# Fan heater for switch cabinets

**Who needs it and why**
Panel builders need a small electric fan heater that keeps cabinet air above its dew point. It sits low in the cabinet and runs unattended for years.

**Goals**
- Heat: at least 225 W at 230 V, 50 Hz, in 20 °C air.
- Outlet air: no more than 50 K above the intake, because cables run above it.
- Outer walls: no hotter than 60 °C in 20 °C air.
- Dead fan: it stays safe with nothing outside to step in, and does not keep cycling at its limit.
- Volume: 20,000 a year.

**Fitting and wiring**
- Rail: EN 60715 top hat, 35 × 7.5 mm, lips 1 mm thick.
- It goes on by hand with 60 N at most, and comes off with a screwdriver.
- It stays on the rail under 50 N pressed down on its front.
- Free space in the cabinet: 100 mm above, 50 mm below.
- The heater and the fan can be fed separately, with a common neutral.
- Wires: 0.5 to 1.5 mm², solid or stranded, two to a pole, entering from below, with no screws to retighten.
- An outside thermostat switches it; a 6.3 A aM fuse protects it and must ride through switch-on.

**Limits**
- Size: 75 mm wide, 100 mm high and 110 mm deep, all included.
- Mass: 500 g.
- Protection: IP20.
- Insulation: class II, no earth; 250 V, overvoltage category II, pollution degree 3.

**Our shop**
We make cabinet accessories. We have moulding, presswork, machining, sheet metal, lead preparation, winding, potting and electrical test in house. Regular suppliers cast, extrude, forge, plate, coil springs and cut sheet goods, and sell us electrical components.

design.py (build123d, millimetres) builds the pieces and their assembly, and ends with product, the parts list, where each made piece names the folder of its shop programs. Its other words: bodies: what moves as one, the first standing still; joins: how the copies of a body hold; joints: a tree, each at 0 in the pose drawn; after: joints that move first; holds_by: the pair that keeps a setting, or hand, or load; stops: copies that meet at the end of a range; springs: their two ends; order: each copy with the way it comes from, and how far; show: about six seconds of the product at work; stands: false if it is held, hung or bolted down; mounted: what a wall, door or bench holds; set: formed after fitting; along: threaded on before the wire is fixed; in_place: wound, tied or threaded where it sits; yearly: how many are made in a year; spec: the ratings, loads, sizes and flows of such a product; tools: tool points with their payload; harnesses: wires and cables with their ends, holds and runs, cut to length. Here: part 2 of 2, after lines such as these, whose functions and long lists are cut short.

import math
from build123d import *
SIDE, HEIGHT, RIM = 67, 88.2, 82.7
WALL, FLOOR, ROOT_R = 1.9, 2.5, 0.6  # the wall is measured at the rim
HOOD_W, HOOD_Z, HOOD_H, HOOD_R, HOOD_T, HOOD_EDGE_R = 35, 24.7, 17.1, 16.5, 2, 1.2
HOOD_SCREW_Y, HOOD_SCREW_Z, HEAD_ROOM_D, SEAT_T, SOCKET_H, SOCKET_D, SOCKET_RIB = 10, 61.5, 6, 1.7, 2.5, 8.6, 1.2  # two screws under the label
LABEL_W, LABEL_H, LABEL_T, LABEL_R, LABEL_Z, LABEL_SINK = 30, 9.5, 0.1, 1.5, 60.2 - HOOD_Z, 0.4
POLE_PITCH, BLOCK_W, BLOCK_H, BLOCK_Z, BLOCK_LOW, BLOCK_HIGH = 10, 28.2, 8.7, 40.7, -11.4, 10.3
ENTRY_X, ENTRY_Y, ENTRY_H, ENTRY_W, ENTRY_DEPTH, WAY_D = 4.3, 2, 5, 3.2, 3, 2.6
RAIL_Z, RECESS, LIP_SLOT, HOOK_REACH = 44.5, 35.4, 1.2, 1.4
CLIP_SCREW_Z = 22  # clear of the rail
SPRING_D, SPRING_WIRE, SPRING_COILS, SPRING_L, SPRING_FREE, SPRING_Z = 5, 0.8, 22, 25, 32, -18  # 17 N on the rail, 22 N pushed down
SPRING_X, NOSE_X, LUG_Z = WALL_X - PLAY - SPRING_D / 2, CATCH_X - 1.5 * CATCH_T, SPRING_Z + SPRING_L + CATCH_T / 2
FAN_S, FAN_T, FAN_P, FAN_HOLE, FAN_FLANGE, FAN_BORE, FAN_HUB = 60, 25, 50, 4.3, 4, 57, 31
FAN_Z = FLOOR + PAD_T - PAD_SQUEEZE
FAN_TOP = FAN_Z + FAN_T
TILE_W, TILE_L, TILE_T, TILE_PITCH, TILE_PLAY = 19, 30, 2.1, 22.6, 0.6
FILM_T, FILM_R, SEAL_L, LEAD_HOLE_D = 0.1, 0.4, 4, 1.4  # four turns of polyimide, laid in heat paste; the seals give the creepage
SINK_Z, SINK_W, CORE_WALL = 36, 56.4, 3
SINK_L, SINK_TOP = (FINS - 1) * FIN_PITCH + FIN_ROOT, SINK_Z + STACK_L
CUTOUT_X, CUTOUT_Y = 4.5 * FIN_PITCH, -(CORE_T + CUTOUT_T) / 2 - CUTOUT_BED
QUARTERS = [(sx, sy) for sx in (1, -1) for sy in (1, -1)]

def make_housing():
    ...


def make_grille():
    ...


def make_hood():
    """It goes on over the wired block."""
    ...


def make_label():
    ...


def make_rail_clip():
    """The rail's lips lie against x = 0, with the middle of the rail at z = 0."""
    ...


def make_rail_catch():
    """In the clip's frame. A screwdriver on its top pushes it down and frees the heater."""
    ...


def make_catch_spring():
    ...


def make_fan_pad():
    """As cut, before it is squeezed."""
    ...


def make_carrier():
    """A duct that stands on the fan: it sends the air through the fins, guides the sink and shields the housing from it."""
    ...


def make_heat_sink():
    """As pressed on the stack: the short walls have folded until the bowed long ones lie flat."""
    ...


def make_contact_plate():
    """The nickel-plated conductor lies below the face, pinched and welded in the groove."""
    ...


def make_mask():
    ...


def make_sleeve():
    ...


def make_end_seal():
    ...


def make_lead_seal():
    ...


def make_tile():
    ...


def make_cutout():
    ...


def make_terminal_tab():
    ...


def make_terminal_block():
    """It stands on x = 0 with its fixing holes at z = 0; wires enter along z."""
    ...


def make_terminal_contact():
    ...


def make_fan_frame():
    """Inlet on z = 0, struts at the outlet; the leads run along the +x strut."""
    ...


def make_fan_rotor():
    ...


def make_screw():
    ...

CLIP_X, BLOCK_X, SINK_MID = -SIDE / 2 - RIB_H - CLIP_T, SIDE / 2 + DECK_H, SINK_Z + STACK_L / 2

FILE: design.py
if __name__ == "__main__":
    plate, tile, tab, contact = make_contact_plate(), make_tile(), make_terminal_tab(), make_terminal_contact()
    screw, pad = make_screw(), make_fan_pad()
    assembly = Compound(children=[
        Location() * make_housing(),  # Housing-1
        Location((0, 0, RIM)) * make_grille(),  # Top grille-1
        Location((SIDE / 2, 0, HOOD_Z)) * make_hood(),  # Terminal hood-1
        Location((SIDE / 2 + HOOD_H - LABEL_SINK, 0, HOOD_Z + LABEL_Z)) * make_label(),  # Rating label-1
        Location((BLOCK_X, 0, BLOCK_Z)) * make_terminal_block(),  # Terminal block-1
        *[Location((BLOCK_X, k * POLE_PITCH, BLOCK_Z)) * tab for k in (-1, 0, 1)],  # Terminal tab
        *[Location((BLOCK_X + ENTRY_X, k * POLE_PITCH, BLOCK_Z)) * contact for k in (-1, 0, 1)],  # Terminal contact
        *[Location((BLOCK_X + SEAT_T, s * HOOD_SCREW_Y, HOOD_SCREW_Z), (0, 90, 0)) * screw for s in (-1, 1)],  # Hood screw
        Location((CLIP_X, 0, RAIL_Z)) * make_rail_clip(),  # Rail clip-1
        Location((CLIP_X, 0, RAIL_Z)) * make_rail_catch(),  # Rail catch-1
        Location((CLIP_X + SPRING_X, 0, RAIL_Z + SPRING_Z)) * make_catch_spring(),  # Catch spring-1
        *[Location((CLIP_X, 0, RAIL_Z + s * CLIP_SCREW_Z), (0, -90, 0)) * screw for s in (-1, 1)],  # Clip screw
        *[Location((sx * FAN_P / 2, sy * FAN_P / 2, FLOOR)) * pad for sx, sy in QUARTERS],  # Fan pad
        Location((0, 0, FAN_Z)) * make_fan_frame(),  # Fan frame-1
        Location((0, 0, FAN_Z)) * make_fan_rotor(),  # Fan rotor-1
        Location((0, 0, FAN_TOP)) * make_carrier(),  # Sink carrier-1
        Location((0, 0, SINK_Z)) * make_heat_sink(),  # Heat sink-1
        Location((0, 0, SINK_Z - SEAL_L)) * make_sleeve(),  # Insulating sleeve-1
        Location((0, -TILE_T / 2, SINK_Z), (0, 0, 180)) * plate,  # Contact plate-1
        Location((0, TILE_T / 2, SINK_Z)) * plate,  # Contact plate-2
        Location((0, 0, SINK_MID)) * make_mask(),  # Locating mask-1
        *[Location((s * TILE_PITCH / 2, 0, SINK_MID)) * tile for s in (-1, 1)],  # PTC tile
        Location((0, 0, SINK_Z - SEAL_L)) * make_end_seal(),  # End seal-1
        Location((0, 0, SINK_TOP)) * make_lead_seal(),  # Lead seal-1
        Location((CUTOUT_X, CUTOUT_Y, SINK_TOP)) * make_cutout(),  # Thermal cut-out-1
    ])
